We fit out assembly lines for makers of pumps and gearboxes, and about 60 stations a year need an overhead arm to carry a heavy part from pallet to fixture. We need a pneumatic manipulator that travels on ceiling rails, guided by one operator.

1. Carry a 50 kg part, 360 to 400 mm wide and up to 300 mm deep, held by its two sides without marking. Each station handles one weight of part.
2. Reach 2,610 mm from the main swivel and come in to 800 mm. Swing without limit, and travel 1,600 mm along the line.
3. Lift through 1,270 mm, taking the middle of the part from 400 to 1,400 mm above the floor.
4. Steady hand force: 100 N at most. A full 250 N pull on the handle must do no damage.
5. Parked with the air on, it must not drift sideways under a 90 N push at the handle.
6. Shop air is 0.5 to 0.7 MPa and 600 l/min. There is no electric supply.
7. A lost supply or burst tool hose must not drop the part. Closing and opening the grip must occupy both hands, and the grip must not open while the part hangs.
8. It fixes to the side faces of two concrete roof beams parallel to the line. The faces look the same way, 2,680 mm apart; the undersides are 4,350 mm above the floor. Rail seats may be 4 mm out of level. Empty hung mass: 700 kg at most.
9. Our fitters must be able to add swing limits and change the gripping faces on site with hand tools.
10. The maker is a steel fabricator with a machine shop. The volume carries no dies or moulds. Its tumbler takes flat pieces up to 300 mm long, and no labour is set aside for brushing longer edges.

---

**What the arm must carry**

I allow 88 kg for everything beyond the links (elbow, forearm, wrist, tool) and 40 kg for the links. These are estimates, to be weighed. With the part, the lift sees 50 + 88 + half of 40 = 158 kg at the links' end. At full reach the moment on the main swivel is about 3.3 kN m.

**1. Two rails and a rigid arm**

A hoist on a rope would let the part swing, and could not push it sideways into a fixture. A vertical slide would put the 3.3 kN m on sliding guides, whose friction the operator must overcome. I choose a hanging post, a pair of parallel links and a folding forearm.

One rail would have to resist this moment in twist. Two rails, 780 apart, take it as a couple. The trolley hangs on four bought carriages, 540 apart along each rail. Buffers leave 1,770 mm of travel.

**2. Links that keep the tool upright**

- The links are 1,270 long and swing 30° each way: 2 × 1,270 × sin 30° = 1,270 mm of lift.
- Level reach is 1,270 + 160 + 1,180 = 2,610 mm. At either end of the lift it falls to 2,440 mm.
- The elbow turns 150° each way, which brings the tool in to 717 mm.

The links are 60 × 60 × 4 tube in S355. The lower one takes the lifting moment. Just beyond its tail plates this is 138 × 9.81 × 1.01 = 1,370 N m; over 14.9 cm³ that gives 92 MPa, and the couple between the links adds about 12 MPa of compression.

The links stand only 150 apart, so their pivots work hard. Each has two sealed double-row 30 × 62 × 20 bearings. I estimate 15.8 kN on the worst one with a hand's push, against a static rating of about 20.8 kN.

**3. Air as the counterweight**

A dead weight on the same 275 mm tail would be 158 × 1,270 / 275 = 730 kg, more than the whole mass allowed. A 160 × 300 cylinder behind the post pushes the tail down instead.

- Level, it needs 158 × 9.81 × 1.27 / 0.275 = 7.2 kN. It gives 10.05 kN at 0.5 MPa.
- Its lever is 231 mm with the arm down and 243 mm with it up, so it follows the load's own lever closely. At constant pressure the error at the tool is at most about 45 N, at the bottom.
- It uses 275 of its 300 mm stroke. A full loaded lift takes about 25 litres of free air.

Two regulators hold about 0.24 MPa for the empty arm and 0.35 MPa for the loaded one. A threaded rod with rubber and polyurethane stops limits the swing, and carries the arm if the air is gone.

**4. Swivels that the hand can turn**

Each vertical axis has two opposed taper roller bearings, with a spacer faced to set their preload and a locknut to clamp them: 75 mm bore at the slew, 50 at the elbow, 30 at the wrist. The hand turns them, so there are no motors or reducers. Even if the slew bearings' reactions were only 100 mm apart, 3.3 kN m would give 33 kN on each, modest for this size.

- The 168 × 5 post sees 3.3 kN m / 101 cm³ = 33 MPa from the weights alone.
- The 70 × 50 × 5 forearm sees about 1,190 N m / 15.4 cm³ = 77 MPa at the elbow flange, with a deep part turned outward.
- Air passes the slew through a rotary joint and the hollow spindle, so the arm can turn endlessly. Twelve free holes in the slew disc take a site's own stops.
- The elbow stops on rubber: 250 N at the middle of the handle, 1.32 m out, presses 1,575 N on a 45 × 23 pad, or 1.5 MPa.
- The wrist turns 145° each way and stops on rubber too, because a fast loaded tool would hit hard on steel. There 250 N at the handle gives 49 N m, or 942 N on a 26 × 22 pad: 1.6 MPa.

**5. Brakes for parking, not for stopping**

A disc of 6 mm plate on each swivel runs through a floating caliper. One cylinder then closes both pads; a fixed caliper would need two. At 0.5 MPa, less 0.03 for the return spring, with friction 0.4:

| Axis | Bore | Pad radius | Torque |
|---|---|---|---|
| Slew | 80 | 170 | 321 N m |
| Elbow | 63 | 125 | 147 N m |
| Wrist | 40 | 104 | 49 N m |

The elbow is the weakest. At the handle's farthest point, 1.41 m out, it holds 104 N. A full 250 N pull makes it slip, which spares the arm. On the trolley, a 32 mm cylinder presses a rubber pad on the rail with 378 N; friction of 0.24 is enough for 90 N.

**6. One moving jaw**

Two moving jaws would centre the part, but need a second slide and a linkage. One jaw on two profile rails is enough, because the operator steers the arm to the part. The pads stand 405 apart open and 355 shut.

A 63 mm cylinder pulls with 1,458 N at 0.5 MPa. With friction 0.35, two pads hold 1,021 N against the part's 490 N. The rubber pads are bonded to plates held by six M5 screws each, so a fitter can change them.

**7. Logic without electricity**

- Piloted valves at the clamp keep its air if a hose bursts or the supply fails. A blocking valve on the lift cylinder holds the arm when the supply fails.
- A red mushroom must be held while a green button closes or opens the clamp. The mushroom sits at the foot of the right button strip, the green buttons at the head of the left.
- To release, the lift cylinder is first bled slowly. While the part hangs, its weight keeps the pressure up. The clamp opens only when the pressure falls under 0.20 MPa, and never at the arm's low stop.

**8. Hoses**

Supply hose and earth lead hang in loops from four carriers behind the far rail. One 25 mm conduit follows the lower link and forearm, with slack at elbow and wrist. Two thinner sleeves serve the button strips.

**Making 60 a year**

- *Frames and arm:* sawn hollow section and laser-cut plate, welded. Castings would need patterns. Flanges are faced, pin holes reamed and bearing seats bored or ground after welding, because welding moves them.
- *Spindles and pins:* turned 42CrMo4 with ground seats.
- *Rails:* sawn from an extruded 6063 section, drilled and tapped in a jig.
- *Calipers:* milled from 6061 block in three set-ups.
- *Boxes:* laser-cut, folded steel sheet.
- *Edges:* flat pieces up to 300 mm are tumbled. Longer ones, such as fork cheeks, tail plates and panel, get a 0.3 mm edge break on the mill; long sheet gets it before folding.
- *Bought:* bearings, seals, cylinders, valves, buttons, carriages, profile rails, tank and hose track.

**Assembly and service**

1. Anchor the brackets, then level and weld the cross beams.
2. Fit out each rail on the floor and hoist it. Shims set the level and slotted holes the gauge.
3. Build hub, bearings and spindle into the trolley; hoist it and bolt it to the carriages.
4. Add post, fork, links and lift cylinder, then head, forearm and wrist.
5. Add column, clamp, valve box and handle, then tank, control box and hoses.
6. Set the pressures and proof load.

For service, lock out the supply, which vents the tank. Lift, clamp and brakes keep their air and must be released by hand. A worn swivel is reset by refacing its spacer.

**Check against the brief**

1. Part: sizes met; grip 2.1 times the weight, but less for a 300 mm deep part, whose middle lies about 40 mm ahead of the pads' middle. Stations with such parts need jaws 40 mm longer, which bring the pads' middle to the part's; the jaws and their guides have to be recalculated. Friction and marking are to be tested. A 400 mm part has only 5 mm of total clearance.
2. Reach: 2,610 mm is met only with the links level; it is 2,440 mm at either end of the lift. With the part's middle at 400 mm it is about 2,480 mm: does that reach the buyer's pallets? Inner radius, swing and travel: met at 717 mm, endless and 1,770 mm.
3. Lift: met, 1,270 mm; the part's middle goes from 320 to 1,590 mm.
4. Steady force: to be tested; geometry alone takes up to 45 N, which leaves 55 N for friction and regulator error. The 100 N of friction assumed under 7 would miss the limit, so both have to be worked out before release. Full pull: to be proof loaded. I estimate 5.7 kN down and 3.6 kN up on the worst carriage, against ratings of 5.9 and 3.9 kN, which is thin. Carriages of a higher rating are needed, chosen for the weighed mass plus shock. How hard a fast loaded tool still hits the wrist's rubber pads is to be tested.
5. Parking: 104 N by calculation at 0.5 MPa, lining friction to be tested. If the brakes close on a supply fallen to 0.4 MPa, the elbow holds only about 82 N, but the brief asks for 90 N only with the air on, at 0.5 MPa or more.
6. Air: met; six full lifts a minute use 150 l/min. No electricity is used.
7. Two hands: met against one spread hand, missed against the body. The mushroom is 261 mm clear of the nearer green button, against 260 in ISO 13851, so the strips must be welded on a gauge that keeps this last 1 mm; with the two buttons' middles only 153 mm apart, one spread hand could work both. But it faces the operator, level with the part's middle, and stands 28 mm proud, so a knee or hip can hold it while one hand works a green button. It needs a fixed collar that stands higher than its head. Safe grip, also after a lost supply or a burst tool hose: provided for, to be tested. With 100 N of friction at the tool, the empty arm sinks at (108 × 9.81 - 100) × 1,100 / 243 / 20,106 = 0.216 MPa at the least, at the top of the lift. The sensing valve is set under this, to 0.20 MPa, so a shut, empty clamp opens only when set down; at 0.26 MPa about 20 kg could still hang when the clamp opens. The price is that about 20 kg of the tool's own weight rests on the part by then, and the tool sinks as the jaws let go. How far and how fast is to be tested, and the setting corrected for the weighed arm.
8. Roof: geometry met, with the brackets 2,680 mm apart; levelling met, with 0 to 5 mm of shims against 4 mm; anchors to be pull-tested at each site. Mass is estimated at 580 to 625 kg, to be weighed.
9. Site changes: met. The slew disc is 3.5 m up and the lock-out knob over 3.1 m, too high to work at from steps, so each line gets a wheeled platform with guard rails.
10. Shop: the limit on dies is missed unless the rail's section can be bought from stock; otherwise it needs an extrusion die. A stock section that suits the new carriages must be found, and its strength worked out. The limit on edge work is met, at the cost of machine time: tail plates, panel, button strips and other long pieces would need brushing by hand if the mill didn't break their edges.

The model below doesn't have the mushroom's collar, the longer jaws, the stronger carriages or a stock rail section. I hold its release until these are settled, friction and regulator error are worked out, and the buyer has answered on the reach.

design.py (build123d, millimetres) builds the pieces and their assembly, and ends with product, the parts list, where each made piece names the folder of its shop programs. Its other words: bodies: what moves as one, the first standing still; joins: how the copies of a body hold; joints: a tree, each at 0 in the pose drawn; stops: copies that meet at the end of a range; loops: pins that close a linkage; couples: gears, screws, belts and cables; springs: their two ends; cables: drawn only; order: each copy with the way it comes from, and how far; show: about six seconds of the product at work; stands: false if it is held, hung or bolted down; mounted: what a wall, door or bench holds; carries: the load of its use; yearly: how many are made in a year; spec: the ratings, loads, sizes and flows of such a product; drives: what moves each axis; tools: tool points with their payload. Part 1 of 6:

FILE: design.py
"""Ceiling-rail pneumatic manipulator: 50 kg at 2,610 mm reach, 1,270 mm of lift, with a side clamp."""

import math
from collections import namedtuple
from functools import cache

from build123d import *


# ---------------------------------------------------------------- axes
# Heights count from the underside of the clamp, which hangs at bench height, 1,000 above the shop floor.
RAIL_Z = 2795  # underside of the rails
SLEW_Z = 2510  # middle of the slew disc
PIVOT_Z = 1475  # lower link's pivot on the post
LINK = 1270  # pin to pin
LINK_PITCH = 150  # between the two links
TAIL = 275  # pivot to the cylinder's rod eye
NOSE = 160  # head pins to the elbow axis
ELBOW_DROP = 65  # lower head pin to the middle of the elbow disc
FOREARM = 1180  # elbow axis to wrist axis
WRIST_DROP = 415  # elbow disc to wrist disc
SLEW, LIFT, ELBOW, WRIST = -19, 7, -95, -3
LIFT_END, ELBOW_END, WRIST_END = 30, 150, 145  # each way from level, from straight
PAYLOAD = 50  # kg, in a part 360 to 400 wide and up to 300 deep

# ---------------------------------------------------------------- threads
PITCH = {4: 0.7, 5: 0.8, 6: 1, 8: 1.25, 10: 1.5, 12: 1.75, 16: 2}
CLEAR = {4: 4.5, 5: 5.5, 6: 6.6, 8: 9, 10: 11, 12: 13.5, 16: 16.5, 20: 21}
LEAD = 1  # lead-in chamfer
EDGE_BREAK = 0.3  # on cut edges, where the piece is too long to tumble; the slew flange and long sheet get it too, undrawn
SMALL_DOWEL, LARGE_DOWEL = (6, 16), (10, 24)  # ISO 2338; each pair fits its flange one way only
DRIVER_HOLE = 18  # lets a screw and its straight driver through
G18, G18_PITCH = 9.73, 0.907  # ISO 228 G1/8
G14, G14_PITCH = 13.16, 1.337  # ISO 228 G1/4
G34, G34_PITCH = 26.44, 1.814  # ISO 228 G3/4
SIDES = (-1, 1)


def ring(circle, angles):
    """Points on a pitch circle of that diameter."""
    return [(circle / 2 * math.cos(math.radians(a)), circle / 2 * math.sin(math.radians(a))) for a in angles]


def spaced(count, first=0):
    return [first + 360 * k / count for k in range(count)]


def grid(wide, high, x=0, y=0):
    """The corners of a rectangle."""
    return [(x + i * wide / 2, y + j * high / 2) for i in SIDES for j in SIDES]


# ---------------------------------------------------------------- ceiling brackets, beams, rails
Tube = namedtuple("Tube", "w h wall")  # EN 10219 hollow section
BRACKET_TUBE = Tube(50, 50, 2.5)
BRACKET_W, BRACKET_D, BRACKET_H, CRADLE_H = 510, 360, 620, 220
BRACKET_X, BRACKET_Y = (-2060, 600), (-680, 2000)
ANCHOR_W, ANCHOR_H, ANCHOR_T = 230, 220, 6
ANCHOR_HOLES = grid(160, 150)
GUSSET, GUSSET_T = 100, 5
BEAM_TUBE, BEAM_L = Tube(100, 120, 4), 3000
BEAM_Y = (-480, -670)  # where each beam begins
RAIL_L, RAIL_W, RAIL_H, RAIL_WALL = 2900, 80, 160, 5
RAIL_END, GAUGE = 600, 780
RAIL_LIP, RAIL_SLOT, RAIL_WEB, RAIL_CORNER = 8, 22, 76, 15  # inner section
RAIL_LINES = (27, 150)  # heights of the two fine grooves in each flank
END_HOLES = grid(64, 67, y=118)
END_T, END_THREAD = 6, 14
HANGER_L, HANGER_CHEEK_T, HANGER_T, HANGER_W, HANGER_OVER = 160, 8, 10, 180, 88
HANGER_HOLES = [(-125, 118), (-45, 118), (-25, 45)]  # from the rail's end; the last is the safety bolt's
RAIL_SPACER_D, RAIL_SPACER_WALL, RAIL_SPACER_HOLE = 18, 2.5, 18.5  # through both flanks; the hangers' bolts clamp on them
BEAM_BOLT_X, BEAM_BOLT_Y, BEAM_FOOT_T, BEAM_WASHER_T = 68, 70, 12, 2.5
BEAM_BOLTS = grid(2 * BEAM_BOLT_X, 2 * BEAM_BOLT_Y)
HANGER_SPLIT, GAUGE_SLOT, SHIM_T, SHIM_W = 2, 8, 2, 50  # slots set the gauge, and 0 to 5 of shims the level
STOP_L, STOP_W, STOP_H, STOP_NUT_T = 80, 50, 60, 12
BUMPER_L, BUMPER_H, BUMPER_THREAD = 180, 50, 18  # the rear stops' bar in the rail meets the buffer 25 before the counter roller would strike
STOP_X = (-2160, 560)
STOP_HOLES = [(-22, 0), (22, 0)]
FESTOON_X, FESTOON_PITCH = (-1900, -1560, -1200, -660), 55  # hose carriers behind the far rail: as they stand, and run together
TRACK_X, TRACK_L, TRACK_Z, TRACK_SIDE, TRACK_WALL, TRACK_FIN, TRACK_SLOT = -2080, 1650, 130, 26, 2, 24, 8  # their track
TRACK_SCREWS = [25 + k * (TRACK_L - 50) / 4 for k in range(5)]
FIN_SLOT = 4  # the fin's holes are so much longer than wide, but for the middle one, which places the track
FIN_WASHER_D, FIN_WASHER_T = 9, 0.8  # captive on the track's screws, ISO 10644
INLET_X, TOW_X = -2090, -220  # the air coupling's clip on the rail; the clamp on the trolley that tows the festoon
FLANK_HOLES = [INLET_X] + [TRACK_X + x for x in TRACK_SCREWS]

# ---------------------------------------------------------------- trolley
FRAME_Z, FRAME_L = 2650, 700
SIDE_TUBE, MID_TUBE, END_TUBE = Tube(60, 60, 3), Tube(60, 60, 4), Tube(100, 60, 4)
MID_X, END_X, CAP_T = 155, 300, 3
FRAME_TOP = FRAME_Z + SIDE_TUBE.h
DECK_L, DECK_W, DECK_T = 340, 400, 12
CARRIAGE_X, CARRIAGE_L, CARRIAGE_T, CARRIAGE_EYE = 270, 170, 16, 47  # carriages
WHEEL_D, WHEEL_W, WHEEL_X, WHEEL_Y, AXLE_D = 64, 20, 45, 22, 12
BUFFER_D, BUFFER_H, BUFFER_Z = 40, 30, (36, -28)  # the rear ones lie inside the rail
LUG_W, LUG_T, LUG_GAP = 70, 8, CARRIAGE_T + 4  # a carriage floats sideways on its eye's sleeve
LUG_H = RAIL_Z - CARRIAGE_EYE - FRAME_TOP
ROLLER_D, ROLLER_W, ROLLER_X = 100, 50, -410
ROLLER_ARM, ROLLER_ARM_L, ROLLER_CHEEK_T = Tube(60, 30, 4), 115, 20
PARK_X, PARK_PLATE, PARK_T, PARK_PAD_D, PARK_GAP = -150, 50, 8, 50, 3  # parking brake
STAY_L, STAY_H, STAY_FOOT, STAY_T, STAY_Y = 130, 105, 30, 3, -170  # the stay beside the parking brake's conduit
STAY_SCREWS = [(0, -40), (0, 40)]
PANEL_TUBE, PANEL_POST_X = Tube(40, 40, 2), 110
PANEL_W, PANEL_H, PANEL_T = 260, 360, 6
PANEL_Y = GAUGE / 2 + SIDE_TUBE.w / 2

# ---------------------------------------------------------------- swivels; heights from the middle of each disc
Taper = namedtuple("Taper", "bore od t b cup roller count lean apex s")  # ISO 355
Swivel = namedtuple("Swivel", "bearing hollow pilot journal seal_z seal_w seat gap waist pitch nut_d nut_h washer_t tab disc_d grip")
RACE_ANGLE = 16
CONE_PLAY = 0.015  # the load turns with each spindle, so the cones slide on g6 seats; the cups' seats are P6, under size by their grip
SLEW_SWIVEL = Swivel(Taper(75, 130, 27.25, 25, 22, 12.9, 20, 14.23, -189.3, 209.7), 34.5, 50, 100, 4, 12, 20, 100, 116, 2, 98, 13, 1.5, 8, 380, 0.05)
ELBOW_SWIVEL = Swivel(Taper(50, 90, 21.75, 20, 17, 9.4, 20, 14.12, -128, 143.5), 20, 40, 65, 26, 10, 40, 56.5, 80, 1.5, 70, 11, 1.25, 6, 290, 0.045)
WRIST_SWIVEL = Swivel(Taper(30, 55, 17, 17, 13, 5.9, 19, 14.06, -76.8, 87.4), 10, 40, 40, 7, 8, 17, 28, 48, 1.5, 45, 7, 1.25, 5, 240, 0.04)
DISC_T, SINK_D = 6, 13.44  # countersinks for ISO 10642 M6
SPACER_WALL, TAB_DEPTH, SPINDLE_OVER = 3, 3.5, 4
HUB_D, HUB_FLANGE_D, HUB_FLANGE_T, HUB_PILOT_D, HUB_PILOT_H = 168, 235, 18, 145, 6
HUB_TOP = FRAME_TOP - SLEW_Z
HUB_SCREWS = ring(205, spaced(8, 22.5))
HUB_RIBS, HUB_RIB_H, HUB_RIB_TOP, HUB_RIB_FOOT, RIB_T = spaced(8), 140, 28, 12, 5
HUB_NIPPLE_Z, HUB_NIPPLE_ANGLE, NIPPLE_THREAD = 100, 112.5, 9
COVER_D, COVER_T, COVER_SCREWS = 185, 3, ring(168, spaced(4))
SLEW_DISC_SCREWS, DISC_THREAD = ring(150, spaced(8)), 18
DISC_HOLES = ring(244, spaced(12, 15))  # for a site's own limit stops; without them the slew is endless
SLEW_HEAD_D, SLEW_HEAD_SCREWS, SLEW_HEAD_THREAD, PILOT_H = 126, ring(100, spaced(8)), 24, 5
ELBOW_FLANGE_D, ELBOW_FLANGE_T = 160, 22
ELBOW_DISC_SCREWS = ring(96, spaced(6, 30))
ELBOW_SCREWS, ELBOW_DOWEL = (ring(130, angles) for angles in ((55, 90, 125, 235, 270, 305), [252.5]))
DOG_IN, DOG_OUT, DOG_Z, DOG_T = 175, 215, -37, 25  # the elbow's stop: a mitred bar under the head, behind the disc
DOG_PAD_R, DOG_PAD_L, DOG_PAD_T = 209, 45, 20  # 1.5 MPa from 250 N at the handle
STRIKER_L, STRIKER_H, STRIKER_T = 70, 27, 15  # on the forearm, outside the caliper
DOG_ANGLE = 180 - ELBOW_END
BLOCK, BLOCK_Z, BLOCK_H = 110, 25, 125
BLOCK_THREAD, BLOCK_SCREWS = 13, [(-36, 122), (36, 122)]  # across, height
BLOCK_NIPPLE_Z = 90
ELBOW_CAP_D, ELBOW_CAP_H, ELBOW_CAP_WALL, ELBOW_CAP_SPIGOT = 96, 22, 4, 8
WRIST_D, WRIST_FOOT, WRIST_TOP, WRIST_FLANGE_D, WRIST_FLANGE_T = 68, 6, 95, 114, 10
WRIST_CIRCLE = 100
WRIST_SCREWS, WRIST_DOWELS = ring(WRIST_CIRCLE, [s * a for a in (24, 72, 120) for s in SIDES]), ring(WRIST_CIRCLE, (48, -150))
WRIST_DISC_SCREWS = ring(70, spaced(4, 45))
COLUMN_FLANGE_D, WRIST_HEAD_T, COLUMN_FLANGE_T = 124, 16, 12
COLUMN_SCREWS = ring(104, spaced(8, 22.5))
WRIST_JACK = ring(WRIST_CIRCLE, [0])  # a screw that parts the two flanges
WRIST_STOP_R, FINGER_H = 52, 50
WRIST_STRIKER_L, WRIST_STRIKER_W, WRIST_STRIKER_H = 28, 16, 25  # turns between the housing and the caliper
WRIST_PAD_L, WRIST_PAD_H, WRIST_PAD_T = 26, 22, 12  # 1.6 MPa from 250 N at the handle
WRIST_STOP = (-WRIST_STOP_R, 0)

# ---------------------------------------------------------------- brakes; x outward from the pad's middle, z from the disc's middle toward the cylinder
Compact = namedtuple("Compact", "bore stroke side length holes screw rod stand thread round", defaults=[False])  # rods, and the square bodies' holes, to ISO 21287
BRAKE_80 = Compact(80, 10, 95.5, 64, 72, 8, 20, 9, 12)
BRAKE_63 = Compact(63, 10, 84, 59, 52, 6, 16, 8, 10, True)
BRAKE_40 = Compact(40, 10, 60, 55, 36, 4, 12, 7, 8, True)
PARK_32 = Compact(32, 10, 47, 54, 32.5, 4, 12, 7, 8)
CLAMP_63 = Compact(63, 50, 75.5, 99, 56.5, 8, 16, 8, 10)
PORT_IN = 8.2  # ports from a cylinder's ends
Caliper = namedtuple("Caliper", "cylinder radius width back throat guide_x guide_y")
SLEW_CALIPER = Caliper(BRAKE_80, 170, 96, 58, 23, 44, 62)  # with linings of 0.4 and 0.5 MPa it holds 320 N m,
ELBOW_CALIPER = Caliper(BRAKE_63, 125, 84, 48, 23, 34, 56)  # 147 N m
WRIST_CALIPER = Caliper(BRAKE_40, 104, 60, 44, 19, 30, 44)  # and 49 N m: each over 100 N at the handle's farthest point
PAD_D, PAD_T, PAD_GAP, PAD_SINK = 30, 8, 0.5, 2
THROAT = DISC_T / 2 + PAD_GAP + PAD_T  # half the caliper's opening
CALIPER_LOW, CALIPER_TOP, CARRIER_Z, CARRIER_T, GUIDE_D, GUIDE_PLAY, GUIDE_WASHER_T = -24, 42, 56, 10, 16, 0.08, 2
SHOE_BORE, CALIPER_THREAD = 32, 14
FLOAT_SPRING_D, FLOAT_WIRE, FLOAT_SPRING_FREE = 21, 1.6, 26
HEEL_W, HEEL_H = 100, 74
WRIST_EAR_X, WRIST_EAR_Y, WRIST_EAR_R = -65, 44, 10
WRIST_CARRIER_SCREWS, WRIST_CARRIER_IN = [(WRIST_EAR_X, s * WRIST_EAR_Y) for s in SIDES], WRIST_D / 2 + 4
WRIST_SPACER_D, WRIST_CARRIER_SCREW = 20, 8

# ---------------------------------------------------------------- post, fork, links, head
POST_D, POST_WALL = 168, 5
SLEW_FLANGE_D, FLANGE_T = 220, 15
POST_SCREWS, POST_DOWELS = (ring(198, angles) for angles in (spaced(8, 22.5), (45, 270)))
FORK_FLANGE_D, FOOT_FLANGE_T = 280, 12
FORK_SCREWS, FORK_DOWELS = (ring(245, angles) for angles in (spaced(8, 22.5), (90, 180)))
FORK_NOTCH_X, FORK_NOTCH_W = 118, 68  # lets the upper link rise to 35 degrees
FORK_W, FORK_UP, FORK_DOWN, FORK_T, FORK_GAP, FORK_CORNER = 200, 275, 165, 15, 150, 12
POST_TOP = SLEW_Z - CARRIER_Z - 2 * FLANGE_T
POST_FOOT = PIVOT_Z + FORK_UP + FLANGE_T + FOOT_FLANGE_T
POST_HOLE_Z, POST_HOLE_D = 2375, 20  # hose way
SADDLE_W, SADDLE_REACH, SADDLE_T, SADDLE_Z = 110, 109, 8, (1950, 2210)
BOX_PLATE_W, BOX_PLATE_H, BOX_PLATE_T = 340, 360, 6
TANK_PLATE_W, TANK_PLATE_H, TANK_PLATE_T, TANK_SCREWS = 210, 330, 5, grid(186, 170)
TANK_D, TANK_L, TANK_DOME, TANK_Y, TANK_Z = 220, 450, 60, 270, 2095
CYLINDER_PIN_Z = 2380
BOSS_D, BOSS_L, BUSH_D, BUSH_L = 60, 89.6, 34, 30
CYLINDER_LUG_T, CYLINDER_LUG_KNEE, CYLINDER_LUG_DOWN = 15, 105, 140
LINK_TUBE, LINK_HUB_D = Tube(60, 60, 4), 78
PIN_D, PIN_PLAY, PIN_HOLES = 30, 0.02, [(0, 0), (0, LINK_PITCH)]
PIVOT_OD, PIVOT_W, PIVOT_WAIST, PIVOT_GRIP = 62, 20, 55, 0.025  # double-row ball bearing 4206 in an N6 seat
PIVOT_BALL, PIVOT_BALLS, PIVOT_ROW_PITCH = 7, 15, 8
RING_D, RING_T, HUB_CLEAR = 38, 5, 2
COLLAR_L, COLLAR_PLAY, SLEEVE_LAND = 17, 0.05, 16  # collars go in through the cheeks; a land keeps each sleeve on its hub's axis
END_WASHER_D, END_WASHER_T, PIN_THREAD = 46, 5, 22
TAIL_T, TAIL_R, TAIL_END_R, TAIL_NOSE, TAIL_NOSE_H, TAIL_PIN_D = 10, 60, 40, 260, 40, 35
HEAD_T, HEAD_EAR, HEAD_OVER, HEAD_SWEEP = 12, 42, 17, 70
HEAD_HOLES, HEAD_HOLE_D = [(-32, 68), (36, -30), (222, 10)], 6
FORK_OVER, HEAD_WIDE, TAIL_OVER = FORK_GAP + 2 * FORK_T, BLOCK + 2 * HEAD_T, LINK_TUBE.w + 2 * TAIL_T
LIMIT_FOOT, LIMIT_LUG = (20, -120), (420, -100)  # the limit rod's pivots: on the fork, on the lower link
LIMIT_D, LIMIT_PITCH, LIMIT_NUT_H = 20, 1.5, 10  # the rod carries 18 kN when the loaded arm lies on it without air
TRUNNION_D, TRUNNION_FLATS, TRUNNION_PLAY, LIMIT_LUG_W, LIMIT_LUG_LAP, LIMIT_LUG_END = 40, 28, 0.08, 90, 20, 33
LIMIT_BUFFER_D, LIMIT_BUFFER_T, LIMIT_WASHER_T, LIMIT_ROD_FROM, LIMIT_ROD_L, LIMIT_BOSS_D = 50, 20, 6, 47, 485, 40
LINK_CLIPS, CLIP_DROP, CLIP_REACH = (345, 765, 1000), 8, 6  # a clip's screw: below its tube's middle, beyond its hose
Eye = namedtuple("Eye", "bore wide head thick reach shank thread pitch deep")  # ISO 12240-4
LIFT_EYE, LIMIT_EYE = Eye(35, 43, 80, 28, 125, 46, 36, 2, 56), Eye(20, 25, 46, 18, 77, 28, LIMIT_D, LIMIT_PITCH, 33)
# lift cylinder, ISO 15552, 160 x 300
RAM_BORE, RAM_STROKE, RAM_SIDE, RAM_CAP, RAM_TIES, RAM_ROD, RAM_STAND, RAM_STUD = 160, 300, 180, 50, 140, 40, 80, 72
RAM_BODY, CLEVIS, CLEVIS_GAP, CLEVIS_W, RAM_NUT_H = 180 + RAM_STROKE, 55, 90, 170, 14
RAM_SHUT = CLEVIS + RAM_BODY + RAM_STAND + RAM_STUD - LIFT_EYE.deep + LIFT_EYE.reach + 2

# ---------------------------------------------------------------- forearm, column, handle, clamp
FOREARM_TUBE, FOREARM_HEEL, KNEE = Tube(70, 50, 5), 85, 130
FOREARM_Z = -DISC_T / 2 - ELBOW_FLANGE_T - FLANGE_T - FOREARM_TUBE.h / 2
LEG_L = WRIST_DROP - WRIST_TOP - WRIST_FLANGE_T + FOREARM_Z - KNEE
MITRE = 22.5
FOREARM_CLIPS = (300, 690, 960)
LEG_GUSSET_W, LEG_GUSSET_H = 21, 50
HEEL_SCREW = (-70, 8)  # from the elbow axis, above the tube's middle
COLUMN_TUBE = Tube(50, 50, 4)
COLUMN_TOP = -DISC_T / 2 - WRIST_HEAD_T - COLUMN_FLANGE_T
COLUMN_RIB_W, COLUMN_RIB_H = 33, 115
FOOT_L, FOOT_W, FOOT_T, FOOT_HOLES, FOOT_DOWELS = 110, 84, 8, grid(84, 60), [(-20, -34), (10, 34)]
DOWEL_SLOT = 1  # the second dowel's hole in the column's foot is so much longer than wide
CLAMP_TUBE, CLAMP_LEFT, CLAMP_RIGHT, CLAMP_H, CLAMP_Z = Tube(35, 35, 3), -240, 205, 172, -1040
COLUMN_FOOT = CLAMP_Z + CLAMP_H / 2 + 2 * FOOT_T
GUIDE_Z = (CLAMP_H - CLAMP_TUBE.h) / 2
GUIDE_X, GUIDE_L, GUIDE_W, GUIDE_H, GUIDE_HOLES = -157, 160, 20, 17.5, [(-60, 0), (0, 0), (60, 0)]  # profile rail 20
RUNNER_X, RUNNER_L, RUNNER_BLOCK, RUNNER_W, RUNNER_H, RUNNER_HOLES = -180, 92.2, 65.2, 44, 30, grid(50, 32)
SEAT_W, SEAT_T = 25, 8
SLIDER_L, SLIDER_H, SLIDER_T = 96, 186, 10
SLIDER_HOLES = [(x, y + s * GUIDE_Z) for x, y in RUNNER_HOLES for s in SIDES]
JAW_T, JAW_L, JAW_NOTCH, JAW_TONGUE, JAW_CLEAR = 12, 250, 28, 104, 2
JAW_ROOT = CLAMP_TUBE.w / 2 + JAW_CLEAR
JAW_PAD, JAW_PAD_T, JAW_PAD_Y, JAW_PAD_LEAD, PAD_PLATE_T = 160, 8, 188, (12, 5), 6  # the pads stand 405 apart when open
JAW_SENSOR_IN = 21.5  # from the cylinder's rear face; it is set to switch 1 before the stroke ends
JAW_SCREWS, JAW_SINK_D = [(y, z) for y in (130, 215) for z in (-63, 0, 63)], 11.2  # ISO 10642 M5
PAD_PLATE_HOLES = [(y - JAW_PAD_Y, z) for y, z in JAW_SCREWS]
REST_X, REST_D, REST_L, STUD_THREAD = (-55, 145), 30, 32, 16  # two buffers set the part's depth
LANDING_T = 11
CLAMP_BASE_X, CLAMP_MOUNT_W, CLAMP_MOUNT_T = 18, 80, 8
COUPLING_D, COUPLING_L, COUPLING_T, COUPLING_THREAD, COUPLING_HOLES = 62, 20, 8, 15, [(0, -23), (0, 23)]
PULL_LUG_T, PULL_LUG_H, PULL_LUG_FRONT = 30, 75, 20
CLAMP_ROD_X = CLAMP_BASE_X - CLAMP_63.length - CLAMP_63.stand - CLAMP_63.stroke
HANDLE_Y, HANDLE_Z, HANDLE_LEAN = -137, -854, 8
LOOP_W, LOOP_H, LOOP_R, LOOP_D, LOOP_WALL = 280, 446, 45, 22, 2.5  # on the tube's centre line
BAR_TUBE = Tube(30, 20, 2)
GRIP_Z, GRIP_W, GRIP_H, GRIP_T, GRIP_SCREWS = 139, 62, 78, 8, grid(44, 60)
STAND_TUBE = Tube(40, 40, 3)
STRIP_X, STRIP_Z, TAB_IN, TAB_T, TAB_Z = 75, -38, 3, 10, (84, -156)  # 25 of room for the fingers inside the loop
BUTTON_HOLE = 22.3  # IEC 60947-5-1
GREEN, YELLOW, LEFT_LAMPS = (138, 104), (40, -5), (-61, -99)  # up from a strip's middle
STOP_BUTTON, ENABLE_BUTTON, START_BUTTON, RIGHT_LAMPS = 126, -151, 6, (-30, -66, -102)  # enable is 261 clear of the nearer green: no one hand spans them

# ---------------------------------------------------------------- boxes; x across, y up, z from the base
SHEET, SHEET_BEND, SEAM = 1.2, 1.2, 0.3
VALVE_SHEET = 1.5  # the box above the handle is stiffer; its blank, 300 x 370, is too long to tumble, and gets its edge break on the mill
Tray = namedtuple("Tray", "w h depth t", defaults=[SHEET])
CONTROL_BOX, CONTROL_Z, DOOR_D = Tray(410, 430, 160), 2075, 20
SUPPLY_BOX, VALVE_BOX, STRIP = Tray(260, 350, 150), Tray(135, 205, 85, VALVE_SHEET), Tray(58, 334, 48)
VALVE_BOX_Z, VALVE_PLATE_W, VALVE_PLATE_H, VALVE_PLATE_T = -405, 120, 190, 6
LID_RIM, LID_SCREW_IN, LID_SCREW_SPAN, LID_PILOT, LID_CLEAR = 18, 10, 0.5, 2.7, 4
CONTROL_SCREWS, SUPPLY_SCREWS, VALVE_BOX_SCREWS = grid(310, 330), grid(150, 310), grid(96, 166)
HINGE_Y, HINGE_L, HINGE_LEAF, HINGE_T, HINGE_D = (-140, 140), 40, 17, 1.5, 7
LOCK_X, LOCK_Y, LOCK_D, LOCK_FLAT, LOCK_L, LOCK_CAM = 125, -15, 19, 16, 25, 45
KEEPER_W, KEEPER_L, KEEPER_LEG, KEEPER_T, KEEPER_PLAY = 30, 44, 25, 2, 0.5
CONDUIT, BRANCH, EARTH = 25, 16, 12  # slit conduit; braided sleeves of the handle's tubes and of the earth lead
CLIP_R = CONDUIT / 2 + 1.5
MAIN, LINE, PILOT, SIGNAL = 10, 6, 4, 3  # polyurethane air tubes
Gland = namedtuple("Gland", "thread bore mouth flats high")  # EN 60423
BIG_GLAND, GLAND = Gland(32, 25.5, 25.5, 36, 26), Gland(20, 16.3, 16.3, 24, 20)
CONDUIT_PORT, TANK_PORT, LIFT_PORT, BRAKE_PORT = (130, 55), (-120, 55), (-120, 55), (20, 55)  # x and z in the control box's bottom and top
SUPPLY_OUT, SUPPLY_IN = (-85, 110), (60, 55)
FILTER_Y, FILTER_HOLES = -145, [(-14, 0), (14, 0)]
VALVE_IN, VALVE_OUTS = (0, 45), [(-38, 55), (0, 55), (38, 55)]
# valves; each port is x, y and its tube's size
Valve = namedtuple("Valve", "length width holes ports")
VALVE_FOOT, VALVE_PORT = 19, 26  # heights under the screws and at the ports' mouths
TERMINAL_PITCH = 11


def terminals(rows, **signals):
    """A bank of distributors; each signal takes the next ports, up one column and down the next."""
    tubes = [(name, k, d) for name, sizes in signals.items() for k, d in enumerate(sizes)]
    columns = math.ceil(len(tubes) / rows)
    places = [(TERMINAL_PITCH * (c - (columns - 1) / 2), TERMINAL_PITCH * (r - (rows - 1) / 2) * (-1) ** c) for c in range(columns) for r in range(rows)]
    return Valve(TERMINAL_PITCH * columns + 24, TERMINAL_PITCH * rows + 1, TERMINAL_PITCH * columns + 14, {(name, k): (*p, d) for (name, k, d), p in zip(tubes, places)})


TERMINALS = terminals(5, free=(PILOT, SIGNAL, SIGNAL), gripped=(SIGNAL,) * 3, take=(PILOT, SIGNAL), closed=(LINE, LINE, SIGNAL, SIGNAL), release=(PILOT, SIGNAL),
                      enable=(SIGNAL,) * 3, empty=(PILOT, SIGNAL, SIGNAL), opened=(LINE, LINE, SIGNAL, SIGNAL),
                      run=(PILOT, LINE, SIGNAL, SIGNAL, SIGNAL, SIGNAL, LINE), supply=(LINE, LINE, SIGNAL, SIGNAL, SIGNAL), down=(PILOT, SIGNAL, SIGNAL))
TEES = terminals(3, run=(PILOT,) * 3, lower=(PILOT,) * 3, down=(PILOT,) * 3)
PILOT_VALVE = Valve(90, 36, 48, {"1": (0, -10, LINE), "4": (10, 10, PILOT), "2": (-10, 10, LINE), "14": (38, 0, PILOT)})  # at rest 1 is open to 2
SELECTOR_VALVE = Valve(104, 36, 66, {"1": (-10, -10, LINE), "3": (10, -10, LINE), "2": (0, 10, LINE), "12": (-45, 0, PILOT), "10": (45, 0, PILOT)})
LOWERING_VALVE = Valve(130, 40, 118, {"1": (18, 0, MAIN), "2": (-30, 0, MAIN), "10": (42, 0, PILOT)})
CLAMP_VALVE = Valve(104, 36, 66, {"1": (0, -10, LINE), "4": (-10, 10, LINE), "2": (10, 10, LINE), "14": (-45, 0, SIGNAL), "12": (45, 0, SIGNAL)})
RUN_VALVE = Valve(96, 26, 86, {"1": (-16, 0, LINE), "2": (16, 0, LINE), "12": (-30, 0, SIGNAL)})
OR_VALVE = Valve(56, 20, 46, {"X": (-12, 0, PILOT), "A": (0, 0, PILOT), "Y": (12, 0, PILOT)})
SENSING_VALVE = Valve(76, 26, 66, {"1": (-13, 0, PILOT), "2": (16, 0, PILOT), "12": (-23, 0, PILOT)})
SMALL_OR_VALVE, SMALL_SENSING_VALVE = (v._replace(ports={name: (x, y, SIGNAL) for name, (x, y, _) in v.ports.items()}) for v in (OR_VALVE, SENSING_VALVE))
REGULATOR = Valve(60, 76, 48, {"1": (0, -30, LINE), "2": (0, 30, LINE)})
RELAY = Valve(80, 110, 68, {"1": (0, -45, MAIN), "2": (0, 45, MAIN), "12": (30, 45, LINE)})
AIR_MANIFOLD = Valve(132, 26, 118, {k: (18 * (k - 2.5), 0, MAIN if k < 2 else LINE) for k in range(6)})
BRAKE_MANIFOLD = Valve(132, 26, 118, {k: (18 * (k - 2.5), 0, LINE if k < 5 else PILOT) for k in range(6)})  # 2 is the inlet, 5 the pilot
CHECK_VALVE = Valve(50, 90, 38, {"1": (0, 32, MAIN), "2": (0, -32, MAIN)})
AIR_BAR, BRAKE_BAR, LIFT_RELAY, LOWERING = (AIR_MANIFOLD, (-79, -105)), (BRAKE_MANIFOLD, (60, 122)), (RELAY, (-120, 5)), (LOWERING_VALVE, (-90, 95))
LOAD, NO_LOAD, SELECTOR, BRAKE_VALVE = (REGULATOR, (-45, -10)), (REGULATOR, (25, -10)), (SELECTOR_VALVE, (32, 72)), (PILOT_VALVE, (110, 20))
LOAD_SENSOR, LOW_GUARD, UNLOAD, TEE_BAR = (SENSING_VALVE, (40, -85)), (SENSING_VALVE, (115, -35)), (OR_VALVE, (40, -125)), (TEES, (125, -100))
JAW_VALVE, NO_GRIP, HOLD = (CLAMP_VALVE, (0, 58)), (SMALL_OR_VALVE, (-30, 29)), (SMALL_OR_VALVE, (30, 29))
TERMINAL_BAR, RUN, GRIP_SENSOR = (TERMINALS, (0, -10)), (RUN_VALVE, (0, -52)), (SMALL_SENSING_VALVE, (0, -79))
NON_RETURN = (CHECK_VALVE, (0, 0))

# ---------------------------------------------------------------- frames
WAYS = {"+X": ((1, 0, 0), (0, 1, 0)), "-X": ((-1, 0, 0), (0, -1, 0)), "+Y": ((0, 1, 0), (-1, 0, 0)),
        "-Y": ((0, -1, 0), (1, 0, 0)), "+Z": ((0, 0, 1), (1, 0, 0)), "-Z": ((0, 0, -1), (1, 0, 0))}


def at(x=0, y=0, z=0, way="+Z"):
    """A place whose z points that way; where the way is level, its y points up."""
    return Location(Plane((x, y, z), x_dir=WAYS[way][1], z_dir=WAYS[way][0]))


def point(frame, x=0, y=0, z=0):
    return (frame * Pos(x, y, z)).position


def heading(frame, x, y, z):
    return (point(frame, x, y, z) - frame.position).normalized()


def aimed(start, end):
    """A place in the arm's plane at start, with its z toward end and its y across the arm."""
    way = (end - start).normalized()
    return Location(Plane(start, x_dir=ACROSS.cross(way), z_dir=way))


WORLD = Location()
BEAM_Z = RAIL_Z + RAIL_H + HANGER_T + SHIM_T + BEAM_FOOT_T
BRACKETS = [Pos(x, y, BEAM_Z + BEAM_TUBE.h) for x in BRACKET_X for y in BRACKET_Y]
RAIL_Y = [s * GAUGE / 2 for s in SIDES]
HANGERS = [Pos(x, y, RAIL_Z) * Rot(0, 0, turn) for x, turn in ((RAIL_END - RAIL_L, 180), (RAIL_END, 0)) for y in RAIL_Y]
STOPS = [Pos(x, y, RAIL_Z) for x in STOP_X for y in RAIL_Y]
CARRIAGES = [Pos(x, y, RAIL_Z) for x, y in grid(2 * CARRIAGE_X, GAUGE)]
AXLES = [c * at(s * WHEEL_X, 0, RAIL_LIP + WHEEL_D / 2, "+Y") for c in CARRIAGES for s in SIDES]
ROLLERS = [at(ROLLER_X, s * (GAUGE - SIDE_TUBE.w) / 2, RAIL_Z - ROLLER_D / 2, way) for s, way in zip(SIDES, ("-Y", "+Y"))]
PARK = Pos(PARK_X, RAIL_Y[0], FRAME_TOP + PARK_T) * Rot(0, 0, 90)
SUPPLY = at(0, PANEL_Y + PANEL_T, FRAME_Z - PANEL_H / 2, "+Y")
FILTER = SUPPLY * Pos(-SUPPLY_BOX.w / 2, FILTER_Y, SUPPLY_OUT[1]) * Rot(0, -90, 0)
HUB = Pos(0, 0, SLEW_Z)
HUB_NIPPLE = Rot(0, 0, HUB_NIPPLE_ANGLE) * at(HUB_D / 2, 0, HUB_NIPPLE_Z, "+X")
POST = Rot(0, 0, SLEW)
ACROSS = heading(POST, 0, 1, 0)
SPINDLE = HUB * POST
FORK = POST * Pos(0, 0, PIVOT_Z)
LOWER, UPPER = (FORK * Pos(0, 0, z) * Rot(0, -LIFT, 0) for z in (0, LINK_PITCH))
HEAD = LOWER * Pos(LINK, 0, 0) * Rot(0, LIFT, 0)
ELBOW_AXIS = HEAD * Pos(NOSE, 0, -ELBOW_DROP)
FORE = ELBOW_AXIS * Rot(0, 0, ELBOW)
WRIST_AXIS = FORE * Pos(FOREARM, 0, -WRIST_DROP)
TOOL = WRIST_AXIS * Rot(0, 0, 180 + WRIST)  # its -y faces the operator
CLAMP = TOOL * Pos(0, 0, CLAMP_Z)
CLAMP_CYLINDER = CLAMP * at(CLAMP_BASE_X, way="-X") * Rot(0, 0, 180)
GUIDES = [CLAMP * at(GUIDE_X, CLAMP_TUBE.w / 2 + SEAT_T, s * GUIDE_Z, "+Y") for s in SIDES]
RUNNERS = [g * Pos(GUIDE_X - RUNNER_X, 0, 0) for g in GUIDES]
SLIDER_Y = CLAMP_TUBE.w / 2 + SEAT_T + RUNNER_H
HANDLE = TOOL * Pos(0, HANDLE_Y, HANDLE_Z) * Rot(-HANDLE_LEAN, 0, 0)
STAND_END = point(TOOL.inverse() * HANDLE, 0, BAR_TUBE.h / 2 + GRIP_T, GRIP_Z)
STAND_L = -STAND_END.Y - COLUMN_TUBE.h / 2
STRIPS = [HANDLE * at(s * STRIP_X, -BAR_TUBE.h / 2, STRIP_Z, "+Y") for s in SIDES]
CONTROL = POST * at(0, -SADDLE_REACH - BOX_PLATE_T, CONTROL_Z, "-Y")
VALVES = TOOL * at(0, -COLUMN_TUBE.h / 2 - VALVE_PLATE_T, VALVE_BOX_Z, "-Y")
HINGES = [CONTROL * Pos(-(CONTROL_BOX.w + HINGE_D) / 2, y, CONTROL_BOX.depth) for y in HINGE_Y]
LOCK = CONTROL * Pos(LOCK_X, LOCK_Y, CONTROL_BOX.depth + DOOR_D)
PIVOTS = [(frame * at(z=z, way="+Y"), over) for frame, over in ((FORK, FORK_OVER), (HEAD, HEAD_WIDE)) for z in (0, LINK_PITCH)]
CYLINDER_PIVOT, TAIL_PIVOT = POST * at(-TAIL, 0, CYLINDER_PIN_Z, "+Y"), LOWER * at(-TAIL, way="+Y")
RAM = aimed(CYLINDER_PIVOT.position, TAIL_PIVOT.position)
RAM_OUT = (TAIL_PIVOT.position - CYLINDER_PIVOT.position).length - RAM_SHUT
FOOT_PIVOT, LUG_PIVOT = FORK * at(LIMIT_FOOT[0], 0, LIMIT_FOOT[1], "+Y"), LOWER * at(LIMIT_LUG[0], 0, LIMIT_LUG[1], "+Y")
LIMIT = aimed(FOOT_PIVOT.position, LUG_PIVOT.position)
LIMIT_LOW, LIMIT_NOW, LIMIT_HIGH = ((point(FORK * Rot(0, -a, 0), LIMIT_LUG[0], 0, LIMIT_LUG[1]) - FOOT_PIVOT.position).length for a in (-LIFT_END, LIFT, LIFT_END))
SLEW_BRAKE = SPINDLE * at(SLEW_CALIPER.radius, way="-Z")
ELBOW_BRAKE = ELBOW_AXIS * Pos(ELBOW_CALIPER.radius, 0, 0)
WRIST_BRAKE = WRIST_AXIS * Rot(0, 0, 180) * Pos(WRIST_CALIPER.radius, 0, 0)
BRAKES = [(SLEW_BRAKE, SLEW_CALIPER), (ELBOW_BRAKE, ELBOW_CALIPER), (WRIST_BRAKE, WRIST_CALIPER)]
BRAKE_CYLINDERS = [frame * at(z=CALIPER_TOP + c.cylinder.length, way="-Z") for frame, c in BRAKES]

# ---------------------------------------------------------------- common features
UP, DOWN = (Align.CENTER, Align.CENTER, Align.MIN), (Align.CENTER, Align.CENTER, Align.MAX)


def pierce(points, d):
    """Round holes in the open sketch."""
    with Locations(*points):
        Circle(d / 2, mode=Mode.SUBTRACT)


def drill(face, points, d, depth):
    """Flat-ended holes into a face, whose z points out of the metal."""
    with Locations(*[face * Pos(*p) for p in points]):
        Cylinder(d / 2, depth, align=DOWN, mode=Mode.SUBTRACT)


def tap(face, points, size, depth):
    """Blind threads, with their core holes three pitches deeper."""
    drill(face, points, size, depth)
    drill(face, points, round(size - PITCH[size] + 0.01, 1), depth + 3 * PITCH[size])


def boss(face, points, d, height):
    with Locations(*[face * Pos(*p) for p in points]):
        Cylinder(d / 2, height, align=UP)


CENTRE = [(0, 0)]


def flat(w, h, t, holes=(), d=0, corner=5):
    """A rectangular plate on z = 0 with one pattern of holes."""
    with BuildPart() as plate:
        with BuildSketch():
            RectangleRounded(w, h, corner)
            if holes:
                pierce(holes, d)
        extrude(amount=t)
    return plate.part


def flange(od, bore, t, holes=(), d=0):
    """A round plate on z = 0 with one pattern of holes."""
    with BuildPart() as plate:
        with BuildSketch():
            Circle(od / 2)
            pierce(CENTRE, bore)
            if holes:
                pierce(holes, d)
        extrude(amount=t)
    return plate.part


def edge_broken(plate):
    """For a plate too long to tumble: its outline is broken on the mill."""
    with BuildPart() as part:
        add(plate)
        chamfer([e for face in part.faces().filter_by(Plane.XY) for e in face.outer_wire().edges()], EDGE_BREAK)
    return part.part


def dowelled(plate, points, dowel):
    with BuildPart() as part:
        add(plate)
        with Locations(*points):
            Hole(dowel[0] / 2)
    return part.part


def gusset(w, h, t, toe=5, foot=5):
    """A web with its square corner at the origin, clipped to clear the seam there."""
    with BuildPart() as web:
        with BuildSketch():
            Polygon((3, 0), (w, 0), (w, toe), (foot, h), (0, h), (0, 3), align=None)
        extrude(amount=t)
    return web.part


def angle(foot, leg, t, wide):
    """A strip bent square at a radius of its thickness; the heel is the y axis."""
    with BuildPart() as strip:
        with BuildSketch(Plane.XZ) as section:
            Polygon((-foot, 0), (0, 0), (0, leg), (-t, leg), (-t, t), (-foot, t), align=None)
            fillet(section.vertices().sort_by_distance((-t, t))[0], t)
            fillet(section.vertices().sort_by_distance((0, 0))[0], 2 * t)
        extrude(amount=wide / 2, both=True)
    return strip.part


def corner_radius(tube):
    return 1.5 * tube.wall


def hollow_section(tube, length, start=0, end=0):
    """A tube along z, its length on the centre line; the ends lean by those angles toward +y."""
    with BuildPart() as part:
        with BuildSketch(Plane.XY.offset(-tube.h)):
            RectangleRounded(tube.w, tube.h, corner_radius(tube))
            RectangleRounded(tube.w - 2 * tube.wall, tube.h - 2 * tube.wall, corner_radius(tube) - tube.wall, mode=Mode.SUBTRACT)
        extrude(amount=length + 2 * tube.h)
        split(bisect_by=Plane(Rot(start, 0, 0)), keep=Keep.TOP)
        split(bisect_by=Plane(Pos(0, 0, length) * Rot(end, 0, 0)), keep=Keep.BOTTOM)
    return part.part


def turned(*corners):
    """A solid of revolution about z from corners (diameter, z), or (diameter, z, chamfer)."""
    with BuildPart() as part:
        with BuildSketch(Plane.XZ) as section:
            Polygon(*[(c[0] / 2, c[1]) for c in corners], align=None)
            for d, z, size in (c for c in corners if len(c) == 3):
                chamfer(section.vertices().sort_by_distance((d / 2, z))[0], size)
        revolve(axis=Axis.Z)
    return part.part


def sleeve(od, bore, length, lead=0.5):
    return turned((bore, 0, lead), (od, 0, lead), (od, length, lead), (bore, length, lead))


def tray(size, ends=True):
    """A folded box on z = 0, open upward; without ends, a channel."""
    outer = size.t + SHEET_BEND
    walls = [(Plane.XZ, size.w, size.h), (Plane.YZ, size.h, size.w)] if ends else [(Plane.XZ, size.w, size.h + 2 * outer)]
    with BuildPart() as box:
        for plane, wide, long in walls:
            with BuildSketch(plane):
                with Locations((0, size.depth)):
                    RectangleRounded(wide, 2 * size.depth, outer)
                    RectangleRounded(wide - 2 * size.t, 2 * (size.depth - size.t), SHEET_BEND, mode=Mode.SUBTRACT)
                Rectangle(wide, size.depth, align=(Align.CENTER, Align.MIN), mode=Mode.INTERSECT)
            extrude(amount=long / 2 - outer, both=True)
            if ends:  # each wall runs on to the corner seam, above the bend relief
                with BuildSketch(plane):
                    with Locations(*[(s * (wide - size.t) / 2, size.depth) for s in SIDES]):
                        Rectangle(size.t, size.depth - outer - size.t, align=(Align.CENTER, Align.MAX))
                extrude(amount=long / 2 - size.t - SEAM, both=True)
    return box.part


def wall(size, side, along=0, z=0):
    """A place on the outside of a box's top, bottom, left or right wall."""
    return {"top": at(along, size.h / 2, z, "+Y"), "bottom": at(along, -size.h / 2, z, "-Y"),
            "left": at(-size.w / 2, along, z, "-X"), "right": at(size.w / 2, along, z, "+X")}[side]


def lid_screws(size):
    return [wall(size, side, s * LID_SCREW_SPAN * size.h / 2, size.depth - LID_SCREW_IN) for side in ("left", "right") for s in SIDES]


def lid_size(size):
    return Tray(size.w - 2 * size.t, size.h - 2 * (size.t + SEAM), LID_RIM)


def lid(size):
    """A channel that sits flush inside its box."""
    with BuildPart() as cover:
        add(tray(lid_size(size), ends=False))
        drill(at(size.w / 2, 0, LID_SCREW_IN, "+X"), [(s * LID_SCREW_SPAN * size.h / 2, 0) for s in SIDES], LID_PILOT, size.w)
    return cover.part


def wall_holes(places, d, t=SHEET):
    for place in places:
        drill(place, CENTRE, d, t)


def valve_holes(*valves):
    return [(x + s * valve.holes / 2, y) for valve, (x, y) in valves for s in SIDES]


CONTROL_VALVES = valve_holes(AIR_BAR, BRAKE_BAR, LIFT_RELAY, LOWERING, LOAD, NO_LOAD, SELECTOR, BRAKE_VALVE, LOAD_SENSOR, LOW_GUARD, UNLOAD, TEE_BAR)
TOOL_VALVES = valve_holes(JAW_VALVE, NO_GRIP, HOLD, TERMINAL_BAR, RUN, GRIP_SENSOR)
SUPPLY_VALVES = valve_holes(NON_RETURN)
SUPPLY_CLIP = wall(SUPPLY_BOX, "top", -95, 105)
CONTROL_GLANDS = [wall(CONTROL_BOX, "bottom", *TANK_PORT), wall(CONTROL_BOX, "top", *LIFT_PORT), wall(CONTROL_BOX, "top", *BRAKE_PORT)]
VALVE_GLANDS = [wall(VALVE_BOX, "bottom", *p) for p in VALVE_OUTS]
STRIP_GLAND = wall(STRIP, "top", 0, STRIP.depth - 14)


def guide_holes(caliper, way=1):
    return [(way * (caliper.radius + caliper.guide_x), s * caliper.guide_y) for s in SIDES]


def fork_slot(caliper, way=1):
    """In the open sketch: the gap in a caliper's carrier that clears the cylinder, and the threads of the guides."""
    gap = caliper.cylinder.side + 3
    with Locations((way * (caliper.radius + gap / 2), 0)):
        RectangleRounded(2 * gap, gap, gap / 3 if caliper.cylinder.round else 6, mode=Mode.SUBTRACT)
    pierce(guide_holes(caliper, way), 8)


def carrier_width(caliper):
    return 2 * (caliper.guide_y + caliper.back - caliper.guide_x)


def cone_top(s):
    """The back of a swivel's upper cone."""
    return s.seat + 2 * s.bearing.t + s.gap


def spindle_top(s):
    return math.ceil(cone_top(s) + s.washer_t + s.nut_h) + SPINDLE_OVER


def thread_relief(s):
    """Diameter, lower and upper wall of the groove under a spindle's thread."""
    top = cone_top(s) - 1
    return s.bearing.bore - 1.5 * s.pitch, top - 2.5 * s.pitch, top


def shoulders(s):
    """Heights of a housing's two cup shoulders."""
    return s.seat + s.bearing.t, s.seat + s.bearing.t + s.gap


def cup_seat(s):
    return round(s.bearing.od - s.grip, 3)


def housing_bore(s, foot, top):
    """Corners of a housing's bore, from its top down."""
    (low, high), seat = shoulders(s), cup_seat(s)
    return [(seat, top, LEAD), (seat, high), (s.waist, high), (s.waist, low), (seat, low), (seat, foot, LEAD)]


def spindle(s, head_d, head_foot, head_top):
    """Pilot, head, seal journal, cone seats, relief, locknut thread and the slot for the washer's tab."""
    d, top, (root, seat_end, relief) = s.bearing.bore, spindle_top(s), thread_relief(s)
    with BuildPart() as part:
        add(turned((s.hollow, head_foot - PILOT_H), (s.pilot, head_foot - PILOT_H, LEAD), (s.pilot, head_foot), (head_d, head_foot, LEAD), (head_d, head_top, LEAD),
                   (s.journal, head_top), (s.journal, s.seat, LEAD), (d - CONE_PLAY, s.seat), (d - CONE_PLAY, seat_end), (root, seat_end), (root, relief),
                   (d, relief), (d, top, s.pitch), (s.hollow, top)))
        with BuildSketch(Plane.XY.offset(top)):
            with Locations((d / 2 - TAB_DEPTH + s.tab, 0)):
                SlotOverall(2 * s.tab, s.tab)
        extrude(amount=cone_top(s) - 0.5 - top, mode=Mode.SUBTRACT)
    return part.part


def cone_spacer(s):
    return sleeve(s.bearing.bore + 2 * SPACER_WALL, s.bearing.bore + 0.4, s.gap + 2 * (s.bearing.t - s.bearing.b))


# ================================================================ ceiling brackets, beams and rails
def make_bracket_upright():
    return hollow_section(BRACKET_TUBE, BRACKET_H)


def make_bracket_stub():
    return hollow_section(BRACKET_TUBE, CRADLE_H)


def make_bracket_sill():
    return hollow_section(BRACKET_TUBE, BRACKET_W - 2 * BRACKET_TUBE.w)


def make_bracket_tie():
    return hollow_section(BRACKET_TUBE, BRACKET_D - 2 * BRACKET_TUBE.w)


def make_bracket_gusset():
    return gusset(GUSSET, GUSSET, GUSSET_T)


def make_anchor_plate():
    return flat(ANCHOR_W, ANCHOR_H, ANCHOR_T, ANCHOR_HOLES, CLEAR[12])

def make_cross_beam():
    return hollow_section(BEAM_TUBE, BEAM_L)


def rail_section():
    """Outline and upper chamber of the extrusion; the carriages run on the lips of the lower, slotted chamber."""
    out, inside, c = RAIL_W / 2, RAIL_W / 2 - RAIL_WALL, RAIL_CORNER
    floor, roof = RAIL_WEB + RAIL_WALL, RAIL_H - RAIL_WALL
    grooves = [p for z in RAIL_LINES for p in ((out, z - 1.5), (out - 1.2, z), (out, z + 1.5))]
    half = [(inside - 2, RAIL_WEB), (inside, RAIL_WEB - 2), (inside, RAIL_LIP + 2), (inside - 2, RAIL_LIP), (RAIL_SLOT / 2, RAIL_LIP), (RAIL_SLOT / 2, 0),
            (out - 2, 0), (out, 2), *grooves, (out, RAIL_H - 2), (out - 2, RAIL_H)]
    chamber = [(inside - c, floor), (inside, floor + c), (inside, roof - c), (inside - c, roof)]
    return [side + [(-x, y) for x, y in reversed(side)] for side in (half, chamber)]


def make_rail():
    outline, chamber = rail_section()
    with BuildPart() as rail:
        with BuildSketch():
            Polygon(*outline, align=None)
            Polygon(*chamber, align=None, mode=Mode.SUBTRACT)
        extrude(amount=RAIL_L)
        flank = at(RAIL_W / 2, way="+X")
        drill(flank, [(up, z) for back, up in HANGER_HOLES for z in (-back, RAIL_L + back)], RAIL_SPACER_HOLE, RAIL_W)
        drill(flank, [(TRACK_Z, RAIL_L - RAIL_END + x) for x in FLANK_HOLES], 4, RAIL_WALL)
        tap(at(z=RAIL_L), END_HOLES, 6, END_THREAD)
        tap(Rot(0, 180, 0), END_HOLES, 6, END_THREAD)
    return rail.part


def make_rail_spacer():
    return flange(RAIL_SPACER_D, RAIL_SPACER_D - 2 * RAIL_SPACER_WALL, RAIL_W)


def make_rail_end_plate():
    return flat(RAIL_W, RAIL_H - 2, END_T, [(x, y - RAIL_H / 2) for x, y in END_HOLES], CLEAR[6], corner=2)


def make_hanger_cheek():
    return flat(HANGER_L, RAIL_H, HANGER_CHEEK_T, [(x + HANGER_L / 2, y - RAIL_H / 2) for x, y in HANGER_HOLES], CLEAR[12], corner=3)


def make_hanger_plate():
    """One for each cheek, so that the bolts draw the two onto the rail."""
    with BuildPart() as plate:
        with BuildSketch() as outline:
            with Locations((HANGER_OVER, HANGER_W / 2)):
                Rectangle(HANGER_OVER + HANGER_L + 10, (HANGER_W - HANGER_SPLIT) / 2, align=Align.MAX)
            fillet(outline.vertices().group_by(Axis.Y)[-1], 10)
            with Locations(*[(s * BEAM_BOLT_X, BEAM_BOLT_Y) for s in SIDES]):
                SlotCenterToCenter(GAUGE_SLOT, CLEAR[12], rotation=90, mode=Mode.SUBTRACT)
        extrude(amount=HANGER_T)
    return plate.part


def make_levelling_shim():
    """Open toward -y, so that it slides in past the slackened bolts"""
    with BuildPart() as shim:
        with BuildSketch():
            with Locations((0, HANGER_W / 2)):
                RectangleRounded(2 * HANGER_OVER, SHIM_W, 10, align=(Align.CENTER, Align.MAX))
            with Locations(*[(s * BEAM_BOLT_X, BEAM_BOLT_Y - SHIM_W / 2) for s in SIDES]):
                SlotCenterToCenter(SHIM_W, CLEAR[12], rotation=90, mode=Mode.SUBTRACT)
        extrude(amount=SHIM_T)
    return shim.part


def make_beam_foot():
    return flat(2 * HANGER_OVER, HANGER_W, BEAM_FOOT_T, BEAM_BOLTS, 12, corner=10)


def make_end_stop():
    with BuildPart() as block:
        Box(STOP_L, STOP_W, STOP_H, align=UP)
        drill(at(z=STOP_H), STOP_HOLES, CLEAR[12], STOP_H)
    return block.part


def make_stop_backing():
    return flat(STOP_L, STOP_W, STOP_NUT_T, STOP_HOLES, 12)  # inside the rail


def make_bumper_bar():
    with BuildPart() as bar:
        with Locations(((BUMPER_L - STOP_L) / 2, 0, 0)):
            Box(BUMPER_L, STOP_W, BUMPER_H, align=UP)
        tap(at(way="-Z"), STOP_HOLES, 12, BUMPER_THREAD)
    return bar.part


# ================================================================ trolley
TOW_HOLE = at(SIDE_TUBE.w / 2, 0, FRAME_L / 2 + TOW_X, "+X")


def make_side_tube():
    with BuildPart() as tube:
        add(hollow_section(SIDE_TUBE, FRAME_L))
        drill(TOW_HOLE, CENTRE, 4, SIDE_TUBE.wall)
    return tube.part


def make_mid_tube():
    return hollow_section(MID_TUBE, GAUGE - SIDE_TUBE.w)


STAY_HOLES = [(0, (GAUGE - SIDE_TUBE.w) / 2 + STAY_Y + y) for _, y in STAY_SCREWS]


def make_end_tube():
    with BuildPart() as tube:
        add(hollow_section(END_TUBE, GAUGE - SIDE_TUBE.w))
        drill(at(y=-END_TUBE.h / 2, way="-Y"), STAY_HOLES, 4, END_TUBE.wall)
    return tube.part


def make_conduit_stay():
    heel = STAY_FOOT - 12
    with BuildPart() as stay:
        with Locations((heel, 0, 0)):
            add(angle(STAY_FOOT, 4 * STAY_T, STAY_T, STAY_L))
        with BuildSketch(Plane.YZ.offset(heel)) as web:
            Polygon((-STAY_L / 2, 4 * STAY_T), (STAY_L / 2, 4 * STAY_T), (STAY_L / 2, STAY_H + 10), align=None)
            fillet(web.vertices().sort_by(Axis.Y)[-1], 8)
            pierce([(STAY_L / 2 - 17, STAY_H - 24)], 12)
        extrude(amount=-STAY_T)
        drill(at(z=STAY_T), STAY_SCREWS, CLEAR[4], STAY_T)
    return stay.part


def make_frame_cap():
    return flat(SIDE_TUBE.w - 2, SIDE_TUBE.h - 2, CAP_T, corner=4)


def make_deck():
    with BuildPart() as deck:
        with BuildSketch():
            RectangleRounded(DECK_L, DECK_W, 10)
            pierce(CENTRE, HUB_PILOT_D + 0.5)
            pierce(HUB_SCREWS, 12)
            pierce(COVER_SCREWS, 6)
        extrude(amount=DECK_T)
    return edge_broken(deck.part)


def make_carriage_lug():
    with BuildPart() as lug:
        with BuildSketch() as outline:
            Trapezoid(LUG_W, LUG_H + 21, 78, align=(Align.CENTER, Align.MIN))
            fillet(outline.vertices().group_by(Axis.Y)[-1], 20)
            pierce([(0, LUG_H)], CLEAR[16])
        extrude(amount=LUG_T)
    return lug.part


def make_roller_arm():
    return hollow_section(ROLLER_ARM, ROLLER_ARM_L)
